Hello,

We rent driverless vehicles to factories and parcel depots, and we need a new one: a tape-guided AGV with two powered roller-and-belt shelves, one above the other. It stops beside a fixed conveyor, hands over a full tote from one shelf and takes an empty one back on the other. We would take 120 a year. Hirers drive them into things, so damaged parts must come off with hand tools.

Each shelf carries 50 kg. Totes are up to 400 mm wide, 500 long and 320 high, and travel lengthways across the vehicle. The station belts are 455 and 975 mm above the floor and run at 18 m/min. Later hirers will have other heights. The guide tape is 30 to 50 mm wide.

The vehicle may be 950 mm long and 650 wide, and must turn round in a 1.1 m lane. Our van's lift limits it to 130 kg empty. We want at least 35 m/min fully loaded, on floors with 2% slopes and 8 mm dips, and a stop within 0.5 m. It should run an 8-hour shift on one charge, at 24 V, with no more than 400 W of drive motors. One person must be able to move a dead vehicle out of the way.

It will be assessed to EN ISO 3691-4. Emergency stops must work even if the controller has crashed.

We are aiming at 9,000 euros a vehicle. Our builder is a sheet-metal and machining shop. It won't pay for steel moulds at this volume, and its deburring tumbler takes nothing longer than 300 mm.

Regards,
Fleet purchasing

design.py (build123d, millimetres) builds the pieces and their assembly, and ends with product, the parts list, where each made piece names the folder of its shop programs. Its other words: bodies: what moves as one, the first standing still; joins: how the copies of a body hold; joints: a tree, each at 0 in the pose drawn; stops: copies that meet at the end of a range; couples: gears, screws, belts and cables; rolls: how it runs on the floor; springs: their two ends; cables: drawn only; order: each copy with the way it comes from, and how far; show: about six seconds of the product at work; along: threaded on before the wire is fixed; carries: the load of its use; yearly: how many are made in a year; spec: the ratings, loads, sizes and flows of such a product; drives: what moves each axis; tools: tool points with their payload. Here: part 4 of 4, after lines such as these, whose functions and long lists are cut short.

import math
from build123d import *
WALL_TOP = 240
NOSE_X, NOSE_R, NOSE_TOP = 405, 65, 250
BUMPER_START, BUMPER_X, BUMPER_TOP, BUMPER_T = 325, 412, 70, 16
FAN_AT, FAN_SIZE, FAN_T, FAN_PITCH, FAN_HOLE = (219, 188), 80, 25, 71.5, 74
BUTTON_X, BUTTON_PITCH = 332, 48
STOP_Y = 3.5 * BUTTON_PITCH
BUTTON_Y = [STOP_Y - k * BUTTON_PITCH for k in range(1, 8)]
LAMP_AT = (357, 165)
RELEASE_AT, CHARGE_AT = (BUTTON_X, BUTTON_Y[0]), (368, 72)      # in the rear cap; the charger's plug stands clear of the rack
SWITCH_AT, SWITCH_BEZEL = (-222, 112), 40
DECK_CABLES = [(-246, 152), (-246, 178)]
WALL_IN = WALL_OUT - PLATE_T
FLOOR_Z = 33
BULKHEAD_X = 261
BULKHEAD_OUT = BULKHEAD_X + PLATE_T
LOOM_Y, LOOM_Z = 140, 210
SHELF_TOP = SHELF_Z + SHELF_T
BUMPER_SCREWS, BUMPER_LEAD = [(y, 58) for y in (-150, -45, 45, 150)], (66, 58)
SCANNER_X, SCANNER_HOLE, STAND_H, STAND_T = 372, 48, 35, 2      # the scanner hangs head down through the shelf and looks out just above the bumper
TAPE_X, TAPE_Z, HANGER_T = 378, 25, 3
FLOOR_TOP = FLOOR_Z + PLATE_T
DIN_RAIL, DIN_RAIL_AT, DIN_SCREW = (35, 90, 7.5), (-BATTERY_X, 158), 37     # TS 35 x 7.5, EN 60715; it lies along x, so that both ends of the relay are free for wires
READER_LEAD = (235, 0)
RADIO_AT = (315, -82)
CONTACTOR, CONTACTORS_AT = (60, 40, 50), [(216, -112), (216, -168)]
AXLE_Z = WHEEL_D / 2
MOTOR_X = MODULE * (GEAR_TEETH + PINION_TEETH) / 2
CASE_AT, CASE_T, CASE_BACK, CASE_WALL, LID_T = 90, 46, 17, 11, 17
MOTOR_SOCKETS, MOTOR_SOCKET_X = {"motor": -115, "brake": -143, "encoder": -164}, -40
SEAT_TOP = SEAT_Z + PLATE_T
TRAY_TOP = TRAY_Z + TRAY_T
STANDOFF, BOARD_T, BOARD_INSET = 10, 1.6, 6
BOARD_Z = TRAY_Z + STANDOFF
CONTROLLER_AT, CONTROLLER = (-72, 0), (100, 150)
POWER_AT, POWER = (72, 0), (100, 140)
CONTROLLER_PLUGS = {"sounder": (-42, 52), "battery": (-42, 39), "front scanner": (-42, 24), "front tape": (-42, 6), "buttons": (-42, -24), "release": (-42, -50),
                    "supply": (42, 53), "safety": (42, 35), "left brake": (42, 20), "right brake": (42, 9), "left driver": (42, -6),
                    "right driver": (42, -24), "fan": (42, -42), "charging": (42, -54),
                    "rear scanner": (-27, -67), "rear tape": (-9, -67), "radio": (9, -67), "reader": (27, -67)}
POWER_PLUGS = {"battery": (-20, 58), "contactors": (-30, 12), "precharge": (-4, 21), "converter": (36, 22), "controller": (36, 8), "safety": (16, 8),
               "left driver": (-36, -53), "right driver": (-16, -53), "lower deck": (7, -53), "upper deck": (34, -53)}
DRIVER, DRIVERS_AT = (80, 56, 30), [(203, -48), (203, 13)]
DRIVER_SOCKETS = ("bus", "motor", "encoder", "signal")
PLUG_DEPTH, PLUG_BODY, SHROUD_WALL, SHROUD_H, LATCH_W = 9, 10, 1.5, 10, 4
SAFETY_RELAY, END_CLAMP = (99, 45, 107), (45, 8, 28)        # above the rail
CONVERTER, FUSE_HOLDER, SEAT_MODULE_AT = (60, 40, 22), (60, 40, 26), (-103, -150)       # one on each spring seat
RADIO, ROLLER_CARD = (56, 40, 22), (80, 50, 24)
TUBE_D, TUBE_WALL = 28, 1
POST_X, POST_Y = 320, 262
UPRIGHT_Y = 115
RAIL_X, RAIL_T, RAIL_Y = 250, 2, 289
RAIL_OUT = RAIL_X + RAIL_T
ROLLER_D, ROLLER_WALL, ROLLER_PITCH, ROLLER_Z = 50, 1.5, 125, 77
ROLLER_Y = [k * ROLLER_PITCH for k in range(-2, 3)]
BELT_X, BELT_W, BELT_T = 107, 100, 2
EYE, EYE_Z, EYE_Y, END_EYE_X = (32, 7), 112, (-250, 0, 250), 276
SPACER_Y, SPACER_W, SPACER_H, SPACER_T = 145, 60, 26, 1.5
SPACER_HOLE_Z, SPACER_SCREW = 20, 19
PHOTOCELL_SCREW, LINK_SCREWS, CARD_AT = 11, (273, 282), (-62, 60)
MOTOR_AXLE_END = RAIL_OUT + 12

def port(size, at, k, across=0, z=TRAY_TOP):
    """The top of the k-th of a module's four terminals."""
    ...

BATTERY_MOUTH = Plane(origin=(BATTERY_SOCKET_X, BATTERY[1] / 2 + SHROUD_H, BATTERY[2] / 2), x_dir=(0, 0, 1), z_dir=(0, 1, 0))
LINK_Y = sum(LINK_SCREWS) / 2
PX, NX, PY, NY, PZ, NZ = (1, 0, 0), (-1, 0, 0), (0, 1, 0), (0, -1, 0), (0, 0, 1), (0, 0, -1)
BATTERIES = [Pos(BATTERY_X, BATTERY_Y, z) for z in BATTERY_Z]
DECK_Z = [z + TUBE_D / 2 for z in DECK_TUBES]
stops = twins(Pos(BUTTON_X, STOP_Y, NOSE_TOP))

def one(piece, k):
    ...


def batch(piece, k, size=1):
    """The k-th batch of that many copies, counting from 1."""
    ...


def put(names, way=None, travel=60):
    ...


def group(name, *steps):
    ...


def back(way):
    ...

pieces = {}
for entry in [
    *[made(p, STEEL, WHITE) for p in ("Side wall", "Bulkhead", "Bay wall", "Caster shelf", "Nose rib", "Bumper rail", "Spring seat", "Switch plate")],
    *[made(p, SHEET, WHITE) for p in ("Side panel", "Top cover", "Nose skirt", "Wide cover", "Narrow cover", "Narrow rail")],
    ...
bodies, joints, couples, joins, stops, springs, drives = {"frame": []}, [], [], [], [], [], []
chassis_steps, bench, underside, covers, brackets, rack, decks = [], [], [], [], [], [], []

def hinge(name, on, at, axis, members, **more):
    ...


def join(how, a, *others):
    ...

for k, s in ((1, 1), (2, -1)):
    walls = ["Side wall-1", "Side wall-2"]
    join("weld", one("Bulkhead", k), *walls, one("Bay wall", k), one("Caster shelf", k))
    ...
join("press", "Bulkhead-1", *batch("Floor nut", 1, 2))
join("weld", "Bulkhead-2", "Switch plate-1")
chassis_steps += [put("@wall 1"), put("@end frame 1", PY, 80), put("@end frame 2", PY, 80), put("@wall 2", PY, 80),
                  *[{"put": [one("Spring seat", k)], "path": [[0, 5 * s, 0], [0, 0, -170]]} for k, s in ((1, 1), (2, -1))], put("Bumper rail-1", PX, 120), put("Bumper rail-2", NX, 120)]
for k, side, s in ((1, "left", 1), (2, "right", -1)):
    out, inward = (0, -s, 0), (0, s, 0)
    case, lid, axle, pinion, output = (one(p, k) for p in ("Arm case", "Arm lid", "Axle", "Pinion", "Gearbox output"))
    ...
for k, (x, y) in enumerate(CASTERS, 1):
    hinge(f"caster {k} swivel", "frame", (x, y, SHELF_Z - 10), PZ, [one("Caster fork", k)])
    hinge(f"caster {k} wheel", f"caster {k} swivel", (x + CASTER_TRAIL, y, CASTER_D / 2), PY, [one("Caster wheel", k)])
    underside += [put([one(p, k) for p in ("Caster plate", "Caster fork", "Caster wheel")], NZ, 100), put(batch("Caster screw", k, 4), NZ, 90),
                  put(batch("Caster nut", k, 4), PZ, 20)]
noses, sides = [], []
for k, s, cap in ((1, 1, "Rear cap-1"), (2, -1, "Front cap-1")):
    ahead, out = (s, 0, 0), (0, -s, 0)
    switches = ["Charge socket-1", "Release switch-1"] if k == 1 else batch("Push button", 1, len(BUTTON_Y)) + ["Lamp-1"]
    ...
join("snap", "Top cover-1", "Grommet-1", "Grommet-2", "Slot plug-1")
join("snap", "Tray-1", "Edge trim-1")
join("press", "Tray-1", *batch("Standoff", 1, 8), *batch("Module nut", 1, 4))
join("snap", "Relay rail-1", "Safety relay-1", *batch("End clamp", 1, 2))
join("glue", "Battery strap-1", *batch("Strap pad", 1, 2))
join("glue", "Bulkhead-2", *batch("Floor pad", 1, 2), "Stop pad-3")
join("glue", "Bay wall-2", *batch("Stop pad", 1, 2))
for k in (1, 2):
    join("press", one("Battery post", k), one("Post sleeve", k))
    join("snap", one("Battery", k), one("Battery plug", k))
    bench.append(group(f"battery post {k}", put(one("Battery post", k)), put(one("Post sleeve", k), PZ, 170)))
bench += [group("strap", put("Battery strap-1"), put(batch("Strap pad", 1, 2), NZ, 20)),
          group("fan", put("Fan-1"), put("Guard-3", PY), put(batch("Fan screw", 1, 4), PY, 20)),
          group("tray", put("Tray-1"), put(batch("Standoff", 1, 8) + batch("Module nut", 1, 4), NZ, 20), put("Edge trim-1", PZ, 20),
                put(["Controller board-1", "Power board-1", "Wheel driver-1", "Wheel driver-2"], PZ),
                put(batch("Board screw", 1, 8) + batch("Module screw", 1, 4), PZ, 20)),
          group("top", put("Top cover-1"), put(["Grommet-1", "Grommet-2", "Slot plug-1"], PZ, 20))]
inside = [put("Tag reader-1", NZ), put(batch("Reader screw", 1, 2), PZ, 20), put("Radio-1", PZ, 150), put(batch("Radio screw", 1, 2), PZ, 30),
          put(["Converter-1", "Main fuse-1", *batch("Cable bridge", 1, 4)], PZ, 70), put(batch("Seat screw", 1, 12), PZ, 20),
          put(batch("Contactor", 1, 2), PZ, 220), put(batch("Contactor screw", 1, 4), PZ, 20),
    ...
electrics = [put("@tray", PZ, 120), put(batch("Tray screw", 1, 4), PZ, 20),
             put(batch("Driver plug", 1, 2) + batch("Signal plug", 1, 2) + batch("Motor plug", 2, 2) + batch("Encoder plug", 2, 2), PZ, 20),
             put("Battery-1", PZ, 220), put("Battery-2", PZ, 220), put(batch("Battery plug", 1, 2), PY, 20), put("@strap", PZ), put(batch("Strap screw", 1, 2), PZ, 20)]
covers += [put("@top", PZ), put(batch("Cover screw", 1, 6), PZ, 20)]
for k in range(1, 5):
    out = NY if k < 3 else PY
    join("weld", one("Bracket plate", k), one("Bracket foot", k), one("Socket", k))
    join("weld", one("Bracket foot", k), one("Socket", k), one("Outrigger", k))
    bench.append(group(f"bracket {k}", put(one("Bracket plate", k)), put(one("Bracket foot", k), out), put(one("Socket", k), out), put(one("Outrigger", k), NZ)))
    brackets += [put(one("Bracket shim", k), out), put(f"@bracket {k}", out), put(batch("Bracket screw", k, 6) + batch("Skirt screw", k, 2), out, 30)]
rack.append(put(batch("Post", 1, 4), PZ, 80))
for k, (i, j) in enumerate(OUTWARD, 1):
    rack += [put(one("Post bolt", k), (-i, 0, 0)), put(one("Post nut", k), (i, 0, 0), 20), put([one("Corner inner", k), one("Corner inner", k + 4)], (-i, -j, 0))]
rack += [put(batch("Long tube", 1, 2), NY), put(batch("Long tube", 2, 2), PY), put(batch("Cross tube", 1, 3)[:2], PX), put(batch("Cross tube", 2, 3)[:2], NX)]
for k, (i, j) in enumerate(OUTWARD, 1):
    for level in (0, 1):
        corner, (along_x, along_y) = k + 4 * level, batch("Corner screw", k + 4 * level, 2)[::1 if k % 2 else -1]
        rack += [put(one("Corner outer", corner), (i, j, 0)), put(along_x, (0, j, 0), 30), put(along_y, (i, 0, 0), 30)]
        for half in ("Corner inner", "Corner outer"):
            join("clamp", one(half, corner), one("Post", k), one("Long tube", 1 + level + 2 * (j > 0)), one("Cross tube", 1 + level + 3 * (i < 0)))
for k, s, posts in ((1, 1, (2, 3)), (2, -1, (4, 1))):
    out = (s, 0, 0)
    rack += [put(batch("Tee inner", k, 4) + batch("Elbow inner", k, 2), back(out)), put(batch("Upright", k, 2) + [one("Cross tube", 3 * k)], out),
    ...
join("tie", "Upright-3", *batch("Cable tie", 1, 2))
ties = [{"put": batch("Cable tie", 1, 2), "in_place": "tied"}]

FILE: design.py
# ---------------------------------------------------------------- decks
for k, level in ((1, "lower"), (2, "upper")):
    z, conveyor = DECK_Z[k - 1] + ROLLER_Z, f"{level} conveyor"
    shell, core, belts, rails = one("Motor roller shell", k), one("Motor roller core", k), batch("Belt", k, 2), (one("Wide rail", k), one("Narrow rail", k))
    spacers, reflectors, idler, axle = batch("Cross spacer", k, 2), batch("Reflector", k, 5), one("Idler tube", k), one("Idler axle", k)
    carriers = list(zip(batch("Carrier roller", k, 3), batch("Carrier axle", k, 3)))
    caps, inner, outer, sleeves = (batch(p, k, 2) for p in ("Idler cap", "Idler bearing inner", "Idler bearing outer", "Idler sleeve"))
    hinge(conveyor, "frame", (0, ROLLER_Y[0], z), PX, [shell])
    # 32 W at the rated torque and 18 m/min. Without power the brake holds 110 N at the belts, three times the pull of a full load in a curve of 0.6 m.
    drives.append({"joint": conveyor, "by": [core, shell], "rated": 2.7, "peak": 6.1, "speed": 690, "brake": True})
    for n, (members, y) in enumerate(zip([[roller] for roller, _ in carriers] + [[idler, *caps, *outer]], ROLLER_Y[1:]), 4 * k - 3):
        hinge(f"idler {n}", "frame", (0, y, z), PX, members)
        couples.append({"follows": f"idler {n}", "drive": conveyor, "between": [members[0], shell], "belt": belts[n % 2]})
    join("press", idler, *caps)
    steps = [put(idler), put(caps[0], PX, 30), put(caps[1], NX, 30), put(axle, PX, 520)]
    for end, way in enumerate((PX, NX)):
        join("press", caps[end], outer[end])
        steps += [put([inner[end], outer[end]], way, 30), put(sleeves[end], way, 30)]
    bench.append(group(f"idler {k}", *steps))
    fixings, ear_screws = [], []
    for end, (rail_name, s) in enumerate(zip(rails, (1, -1))):
        r, out = 2 * k - 1 + end, (s, 0, 0)
        join("press", rail_name, *batch("Hood nut", r, 3), *batch("Saddle nut", r, 4), *batch("Ear nut", r, 2))
        join("snap", rail_name, one("Grommet", r + 2))
        for spacer, nuts in zip(spacers[::s], (batch("Spacer nut", 2 * r - 1, 2), batch("Spacer nut", 2 * r, 2))):
            join("press", spacer, *nuts)
        for saddle, far in zip(batch("Saddle", r, 2), (0, 1)[::s]):
            join("clamp", saddle, one("Long tube", k + 2 * far))
        steps = [put(rail_name), put(batch("Hood nut", r, 3), NZ, 20), put(batch("Saddle nut", r, 4), PZ, 20), put(one("Grommet", r + 2), out, 20),
                 *[put(ear_nut, (0, s * inward, 0), 20) for ear_nut, inward in zip(batch("Ear nut", r, 2), (1, -1))],
                 put(one("Tension block", r), out), put(batch("Block screw", r, 2), back(out), 20)]
        if end == 0:
            join("press", rail_name, *batch("Card nut", k, 2))
            steps += [put(batch("Card nut", k, 2), NX, 20), put([one("Roller card", k), *batch("Optical link", k, 2)], PX), put(batch("Photocell", k, 3), NX), put(batch("Link screw", k, 4), NX, 20),
                      put(batch("Card screw", k, 2) + batch("Photocell screw", k, 6), PX, 20)]
        else:
            steps += [put(reflectors[3], NY, 20), put(reflectors[4], PY, 20)]
        bench.append(group(f"rail {r}", *steps))
        fixings.append([put(batch("Spacer screw", r, 4), out, 20), put(batch("Idler washer", r, 4), out, 20), put(batch("Idler screw", r, 4), out, 30), put(one("Jack screw", r), NY, 55)])
        ear_screws += [put(screw, (0, s * way, 0), 20) for screw, way in zip(batch("Ear screw", r, 2), (-1, 1))]
    for n, spacer in enumerate(spacers):
        bench.append(group(f"spacer {spacer[-1]}", put(spacer), put(batch("Spacer nut", 4 * k - 3 + n, 2), NX, 20), put(batch("Spacer nut", 4 * k - n, 2), PX, 20)))
    join("glue", one("Narrow cover", k), *reflectors[:3])
    join("glue", rails[1], *reflectors[3:])
    bench += [group(f"narrow cover {k}", put(one("Narrow cover", k)), put(reflectors[:3], PX, 20)),
              group(f"{level} deck", put(f"@rail {2 * k - 1}"), *[put(f"@spacer {spacer[-1]}", NX) for spacer in spacers], put([core, shell], NX), put(one("Roller nut", k), PX, 20),
                    *[put(list(carrier), NX) for carrier in carriers], put(f"@idler {k}", NX), *fixings[0], put(belts, NX, 430), put(f"@rail {2 * k}", NX), *fixings[1],
                    put(one("Wide cover", k), PZ, 130), put(f"@narrow cover {k}", PZ, 130), put(batch("Hood screw", k, 6), PZ, 20), *ear_screws)]
    decks += [{"put": [f"@{level} deck"], "path": [[0, 0, 10], [0, -620, 0]]}, put(batch("Saddle", k, 4), NZ, 35), put(batch("Saddle screw", k, 8), NZ, 42)]

# Rails
#   Battery, 25.6 V 36 Ah, 30 A: two packs in parallel, each fused inside, then main fuse, main switch, power board. The packs report their charge to the controller by RS-485.
#   Charge line, 7.5 A: from the fuse block, ahead of the main switch, to the charge socket and the release switch. The charger's plug bridges two more contacts,
#   and the controller then refuses to drive.
#   Motor bus, 25.6 V, 19 A running and 34 A for a second: the battery rail through two contactors in series. The safety relay closes the first, the bus charges through
#   4.7 ohm (5.4 A at most), and it closes the second 0.2 s later. It resets only if both mirror contacts show that the contactors had opened.
#   Logic, 24 V 2.5 A: the converter, fused 5 A from the battery rail. The controller makes 5 V and 3.3 V from it.
# Loads
#   Wheel motors, 7.5 A and 15 A peak: their wheel drivers (15 A fuses on the motor bus; CAN and safe torque off by the signal cable), by a winding cable each.
#   Encoders: their wheel drivers, by a cable each. Brakes, 0.25 A: two controller outputs, fed from the safety relay, and clamped at 37 V so that they close at once; a cable each.
#   Motor rollers, 2 A, and their brakes: their roller cards (5 A fuses on the motor bus); the deck cable carries motor bus, logic and CAN.
#   Scanners' warning outputs, buttons and lamp: controller inputs. Tape sensors and tag reader: its RS-485. Radio: its serial line. Fan and sounder: its outputs.
# Plugs
#   On the boards, each pin-out has a series and a pin count of its own. A TVS array stands beside each of the controller's plugs for CAN, RS-485 and the serial line.
# Stopping
#   Stop buttons, bumpers and the scanners' stop outputs are two-channel inputs of the safety relay. It opens both contactors, takes the drivers' torque off and lets the brakes
#   close, without the controller. The reset button closes it again, by a line that passes over the controller board; after a scanner's stop it closes by itself,
#   2 s after the field is clear.
#   The brakes give 256 N. Fully loaded, the vehicle stops from 40 m/min within 0.27 m, 0.12 s of delay counted; the scanners' stop field reaches 0.5 m.
#   The release switch feeds both wheel brakes from the charge line, whatever the main switch, the controller and the safety relay do; its second contact holds
#   the safety relay open. The vehicle is then pushed with some 60 N.

def cable(d, *corners, finish="black rubber", moves=("frame", 0)):
    """Runs straight from corner to corner, and round each in an arc. moves: a body, and how many of the first corners ride on it."""
    corners = [Vector(c) for c in corners]
    corners = [c for c, before in zip(corners, [None] + corners) if before is None or (c - before).length > 0.01]
    ways = [(b - a).normalized() for a, b in zip(corners, corners[1:])]
    needs = [0] + [4 * d * math.tan(math.radians(a.get_angle(b)) / 2) for a, b in zip(ways, ways[1:])] + [0]
    fits = [min(1, ((b - a).length - 1) / (m + n + 1e-9)) for a, b, m, n in zip(corners, corners[1:], needs, needs[1:])]
    through = [(0, corners[0], ways[0])]
    for k in range(1, len(ways)):
        if (reach := needs[k] * min(fits[k - 1], fits[k])) > 0.2:
            through += [(k, corners[k] - ways[k - 1] * reach, ways[k - 1]), (k, corners[k] + ways[k] * reach, ways[k])]
    through.append((len(ways), corners[-1], ways[-1]))
    return {"d": d, "finish": finish, "through": [[moves[0] if k < moves[1] else "frame", [round(v, 2) for v in p], [round(v, 4) for v in w]] for k, p, w in through]}


def plug(board_at, plugs, name, aside):
    return (board_at[0] + plugs[name][0] + aside, board_at[1] + plugs[name][1], BOARD_Z + BOARD_T)


def controller(name):
    return plug(CONTROLLER_AT, CONTROLLER_PLUGS, name, 0)


def power(name, pole=0):
    """pole is -1 or 1 for one of an XT60's two contacts."""
    return plug(POWER_AT, POWER_PLUGS, name, 3.6 * pole)


def driver_plug(at, kind):
    return port(DRIVER, at, DRIVER_SOCKETS.index(kind), z=TRAY_TOP + SHROUD_H + PLUG_BODY)


def fuse(k, across=0):
    return port(FUSE_HOLDER, [-v for v in SEAT_MODULE_AT], k, across, SEAT_TOP)


def contactor(n, k, across=0):
    return port(CONTACTOR, CONTACTORS_AT[n], k, across, FLOOR_TOP)


def battery_plug(pack, above):
    """A place on the back of a pack's plug."""
    x, y, z = (BATTERIES[pack] * BATTERY_MOUTH.location).position
    return (x, y + PLUG_BODY, z + above)


def down(z, socket):
    """Comes in at height z and drops into a socket."""
    return [(socket[0], socket[1], z), socket]


def up(z, socket):
    return down(z, socket)[::-1]


def to_relay(face, k, z, low=135):
    """Drops beside an end face of the safety relay, the inputs' (1) or the outputs' (-1), and turns into its k-th terminal."""
    x, y = DIN_RAIL_AT[0] + 6 * (k - 3), DIN_RAIL_AT[1] + face * SAFETY_RELAY[0] / 2
    return [(x, y + 15 * face, z), (x, y + 15 * face, low), (x, y, low)]


def jumper(d, z, a, b, *via, **more):
    return cable(d, *up(z, a), *[(x, y, z) for x, y in via], *down(z, b), **more)


def lane(d, y, *xs):
    """Lies on a spring seat, under its cable bridges."""
    return [(x, y, SEAT_TOP + d / 2 + 0.1) for x in xs]


def from_nose(s, side, k, *corners, to=BULKHEAD_X - 20):
    """A way in the rear nose (s = 1) or the front one, and on through the k-th of six places in the grommet on that side."""
    y, z = side * LOOM_Y + 8 * math.cos(k * math.pi / 3), LOOM_Z + 8 * math.sin(k * math.pi / 3)
    return [(s * u, s * v, w) for u, v, w in corners] + [(s * x, y, z) for x in (BULKHEAD_OUT + 24, to)]


def from_battery(d, y, above):
    """From the upper pack's plug, over the bay wall and on to a lane."""
    x, _, z = start = battery_plug(1, above)
    return [start, (x, y, z), (x, y, 206), (-140, y, 206), *lane(d, y, -120)]


RED, YELLOW = {"finish": "red rubber"}, {"finish": "yellow rubber"}
SWITCH_Z, SWITCH_SIDE = WALL_TOP - 21, SWITCH_AT[0] + 13.4

# From pack to pack, and by fuse block and main switch to the power board
*links, data = battery_plug(0, 0), battery_plug(1, -9), battery_plug(1, 11)
cables = [cable(7, links[0], *[(x, 140, z) for x, _, z in links], links[1]),
          cable(5, *from_battery(5, 158.5, 6), *lane(5, 158.5, 45), (55, 158.5, 232), *down(232, fuse(1, 3)), **RED),
          cable(5, *from_battery(5, 164, 0), *lane(5, 164, 45), (55, 164, 233), (85, 164, 233), *down(233, fuse(2, 3))),
          cable(3, data, (data[0], 124, data[2]), (data[0], 124, 198), (-135, 100, 198), *down(198, controller("battery")), finish="grey rubber"),
          cable(5, *up(232, fuse(0, -3)), (48, 153, 232), *lane(5, 153, 42, -120), (-175, SWITCH_AT[1] + 4, SWITCH_Z), (SWITCH_SIDE, SWITCH_AT[1] + 4, SWITCH_Z), **RED),
          cable(5, (SWITCH_SIDE, SWITCH_AT[1] - 4, SWITCH_Z), (-170, SWITCH_AT[1] - 4, SWITCH_Z), *lane(5, 134, -125, 48.4), *down(191, power("battery", -1)), **RED),
          jumper(5, 232, fuse(2, -3), power("battery", 1))]

# The contactors with their precharge, coil and mirror leads; the converter; the safety relay's supply and outputs
cables += [jumper(5, 200, power("contactors", -1), contactor(0, 0), (135, -95), **RED), jumper(5, 120, contactor(0, 1, -2.5), contactor(1, 1), **RED),
           cable(5, *up(125, contactor(1, 0)), (176, -100, 125), (176, -100, 207), *down(207, power("contactors", 1)), **RED),
           jumper(3, 214, contactor(0, 1, 2.5), power("precharge"), **RED),
           *[cable(4, *up(z, contactor(n, 3 - n)), (contactor(n, 3 - n)[0], 40, z), *to_relay(-1, 6 - 2 * n, z, z)[1:]) for n, z in ((0, 106), (1, 112))],
           cable(5, *up(226, power("converter")), (75, -110, 226), *lane(5, -181, 55, -45), (-55, -181, 229), *down(229, port(CONVERTER, SEAT_MODULE_AT, 3, z=SEAT_TOP))),
           jumper(5, 184, power("controller"), controller("supply"), (70, 38), (-10, 33)),
           cable(4, *up(220, power("safety")), *to_relay(-1, 2, 220)), cable(4, *up(226, controller("safety")), *to_relay(-1, 0, 226))]

# Motors and drivers
for s, side, driver in ((1, "left", DRIVERS_AT[0]), (-1, "right", DRIVERS_AT[1])):
    def rise(kind, x, y, z):
        """From one of the motor's sockets up through the tray's slot; the level run that follows takes up the suspension's travel."""
        socket = (s * (MOTOR_X + MOTOR_SOCKET_X - PLUG_BODY), -s * (CASE_AT + MOTOR_SOCKETS[kind]), AXLE_Z)
        return [socket, (s * x, *socket[1:]), (s * x, socket[1], 100), (s * x, s * y, 125), (s * x, s * y, z)]
    riding, brake = {"moves": (f"{side} arm", 5)}, controller(f"{side} brake")
    cables += [cable(6, *rise("motor", -3, 25, 220 + 3 * s), *down(220 + 3 * s, driver_plug(driver, "motor")), finish="orange rubber", **riding),
               cable(3, *rise("brake", 4, 40, 195), (-70, s * 40, 195), (-70, brake[1], 195), *down(195, brake), **riding),
               cable(4, *rise("encoder", 1, 49, 226), (170, driver[1] + 20, 226), *down(226, driver_plug(driver, "encoder")), **riding),
               jumper(6, 212, power(f"{side} driver"), driver_plug(driver, "bus"), **RED),
               jumper(4, 208 + 2 * s, controller(f"{side} driver"), driver_plug(driver, "signal"), (200, driver[1] - 22), finish="grey rubber")]

# The noses: what goes to the safety relay runs on the far side, and the rest to the controller
SCANNER_BACK = [[(SCANNER_X - 25, y, SHELF_TOP + 16), (305, y, SHELF_TOP + 16), (305, y, SHELF_TOP + 44)] for y in (-8, 8)]
TAPE_LEAD = [(392, -68, TAPE_Z + 22), (392, -68, 68), (345, -68, 68), (296, -30, 68), (296, -30, 180)]      # below the scanner's view
SAFETY_LEADS = [SCANNER_BACK[1], [(BUMPER_X, *BUMPER_LEAD), (345, *BUMPER_LEAD), (290, 30, BUMPER_LEAD[1]), (290, 30, 190)],
                [*up(182, (BUTTON_X, STOP_Y, NOSE_TOP - 36)), (315, 110, 182)]]
for k, (lead, y) in enumerate(zip(SAFETY_LEADS, (182, 177.5, 173))):
    front, rear = to_relay(1, k, SEAT_TOP + 2.1), to_relay(1, k + 3, 200)
    cables += [cable(4, *from_nose(-1, 1, (0, 5, 4)[k], *lead), (-195, y, SEAT_TOP + 2.1), *lane(4, y, front[0][0]), *front, **YELLOW),
               cable(4, *from_nose(1, 1, (5, 4, 0)[k], *lead, to=rear[0][0]), *rear, **YELLOW)]
buttons = [(-BUTTON_X, -y, NOSE_TOP - 32) for y in BUTTON_Y]
release, charge = [(RELEASE_AT[0] + x, RELEASE_AT[1], NOSE_TOP - 32) for x in (-3.5, 0, 3.5)], [(CHARGE_AT[0] + x, CHARGE_AT[1], NOSE_TOP - 18) for x in (-5, 0, 5)]
for d, k, name, lead, x in ((4, 3, "front scanner", SCANNER_BACK[0], -134), (4, 2, "front tape", TAPE_LEAD, -140), (5, 1, "buttons", up(186, (BUTTON_X, BUTTON_Y[3], NOSE_TOP - 32)), -146)):
    way = from_nose(-1, 1, k, *lead)
    cables.append(cable(d, *way, (x, way[-1][1], 228), (x, controller(name)[1] + 30, 205), *down(205, controller(name))))
for d, k, name, lead, y in ((3, 0, "charging", up(196, charge[0]), -134), (3, 1, "radio", up(165, port(RADIO, RADIO_AT, 0, z=SHELF_TOP)), -143), (4, 5, "rear tape", TAPE_LEAD, -148),
                            (4, 4, "rear scanner", SCANNER_BACK[0], -153), (3, 3, "release", up(190, release[0]), -158)):
    cables.append(cable(d, *from_nose(1, -1, k, *lead), *lane(d, y, 170, -20 + 1.1 * (y + 134)), *down(SEAT_TOP + d, controller(name))))
cables += [*[jumper(3, 200, (a[0], a[1] + 4, a[2]), (b[0], b[1] - 4, b[2])) for a, b in zip(buttons, buttons[1:])],
           *[jumper(1.5, 206, (s * 1.5 - LAMP_AT[0], -LAMP_AT[1], NOSE_TOP - 16), (buttons[0][0] + s * 1.5, buttons[0][1] - 4, buttons[0][2]), finish=colour)
             for s, colour in ((1, "red rubber"), (-1, "black rubber"))],
           cable(5, *from_nose(1, 1, 2, *up(205, charge[1])), (190, 140, 232), *down(232, fuse(3)), **RED), jumper(2, 200, charge[2], release[2], **RED),
           cable(3, *from_nose(1, 1, 1, *up(196, release[1]), to=225), *to_relay(1, 6, 205), **YELLOW),
           cable(4, (*READER_LEAD, FLOOR_Z), (*READER_LEAD, 70), (165, -60, 70), (165, -138.5, 70), (165, -138.5, SEAT_TOP + 12), *lane(4, -138.5, 125, -25),
                 *down(SEAT_TOP + 4, controller("reader"))),
           cable(3, (FAN_AT[0] - FAN_SIZE / 2, 15 - WALL_IN, 200), (150, 15 - WALL_IN, 200), *lane(3, -170, 130, -15), (-25, -120, 196), *down(196, controller("fan"))),
           cable(3, (FAN_SIZE / 2 - FAN_AT[0], WALL_IN - 15, 218), (-114, WALL_IN - 15, 218), *down(218, controller("sounder")))]

# The decks
BESIDE_UPRIGHT = UPRIGHT_Y + TUBE_D / 2 + 3
CLIMB = [(DECK_CABLES[1][0], DECK_CABLES[1][1], 285), (-343, 145, 285), (-343, 145, 375), (-POST_X, BESIDE_UPRIGHT, 430), (-POST_X, BESIDE_UPRIGHT, 770), (-278, SPACER_Y, 830)]
for level, z, hole, climb, (turn, y) in zip(("lower", "upper"), DECK_Z, DECK_CABLES, ([(*DECK_CABLES[0], 275), (-278, SPACER_Y, 325)], CLIMB), ((55, 140), (62, 146.5))):
    card = lambda k, across=0: (RAIL_OUT + ROLLER_CARD[2], CARD_AT[0] + (k - 1.5) * ROLLER_CARD[0] / 4, z + CARD_AT[1] + across)
    into = lambda socket, x=290: [(x, *socket[1:]), socket]
    cables += [cable(6, *up(SEAT_TOP + 3.1, power(f"{level} deck")), *lane(6, y, turn, -150), (*hole, 200), *climb, (-278, SPACER_Y, z + SPACER_HOLE_Z),
                     (278, SPACER_Y, z + SPACER_HOLE_Z), (266, 70, z + CARD_AT[1] - 17), (266, CARD_AT[0] + ROLLER_CARD[0] / 2, z + CARD_AT[1] - 17), finish="#3c3c3e rubber"),
               cable(4, (MOTOR_AXLE_END, ROLLER_Y[0], z + ROLLER_Z), (284, ROLLER_Y[0], z + ROLLER_Z), (284, -190, z + ROLLER_Z), (266, -150, z + CARD_AT[1] - 17),
                     (266, CARD_AT[0] - ROLLER_CARD[0] / 2, z + CARD_AT[1] - 17)),
               *[cable(3, (RAIL_X, y, z + EYE_Z), (272, y, z + EYE_Z), (290, y + math.copysign(30, -62 - y), z + 95), *into(card(k))) for k, y in enumerate(EYE_Y, 1)],
               *[cable(3, (286, s * (LINK_Y - 11), z + EYE_Z), (286, s * 200, z + EYE_Z), *into(card(k, -3), 292)) for k, s in ((0, -1), (3, 1))]]

product = {
    "name": "Two-deck conveyor AGV",
    "yearly": 120,
    "pieces": pieces,
    "bodies": bodies,
    "joins": joins,
    "joints": joints,
    "stops": stops,
    "couples": couples,
    "springs": springs,
    "drives": drives,
    "rolls": {"along": [-1, 0, 0], "wheels": [["left wheel", "Tread-1"], ["right wheel", "Tread-2"]] + [[f"caster {k} wheel", one("Caster wheel", k)] for k in range(1, 5)]},
    "tools": [{"on": one("Belt", n), "at": [0, 0, z + ROLLER_Z + ROLLER_D / 2 + BELT_T], "payload_kg": 50} for n, z in zip((1, 3), DECK_Z)],
    # The load lies on the belts, which pass it to these rollers
    "carries": [{"on": batch("Carrier roller", k, 3), "newtons": 490} for k in (1, 2)],
    "cables": cables,
    # Screws that have no lock nut or lock washer go in with thread locker, but for those of the covers; the droop bolts with the strong kind.
    "order": bench + chassis_steps + noses + inside + underside + sides + electrics + covers + brackets + rack + decks + ties,
    "show": [{"move": {"roll": 700}, "seconds": 2}, {"move": {"upper conveyor": 900}, "seconds": 1.4, "steady": True},
             {"move": {"lower conveyor": -900}, "seconds": 1.4, "steady": True}, {"move": {"roll": 0}, "seconds": 2}],
    "spec": {"size": [856, 586, 1137], "grams": 105000, "volts": 24, "watts": 400, "run_hours": 8},
}
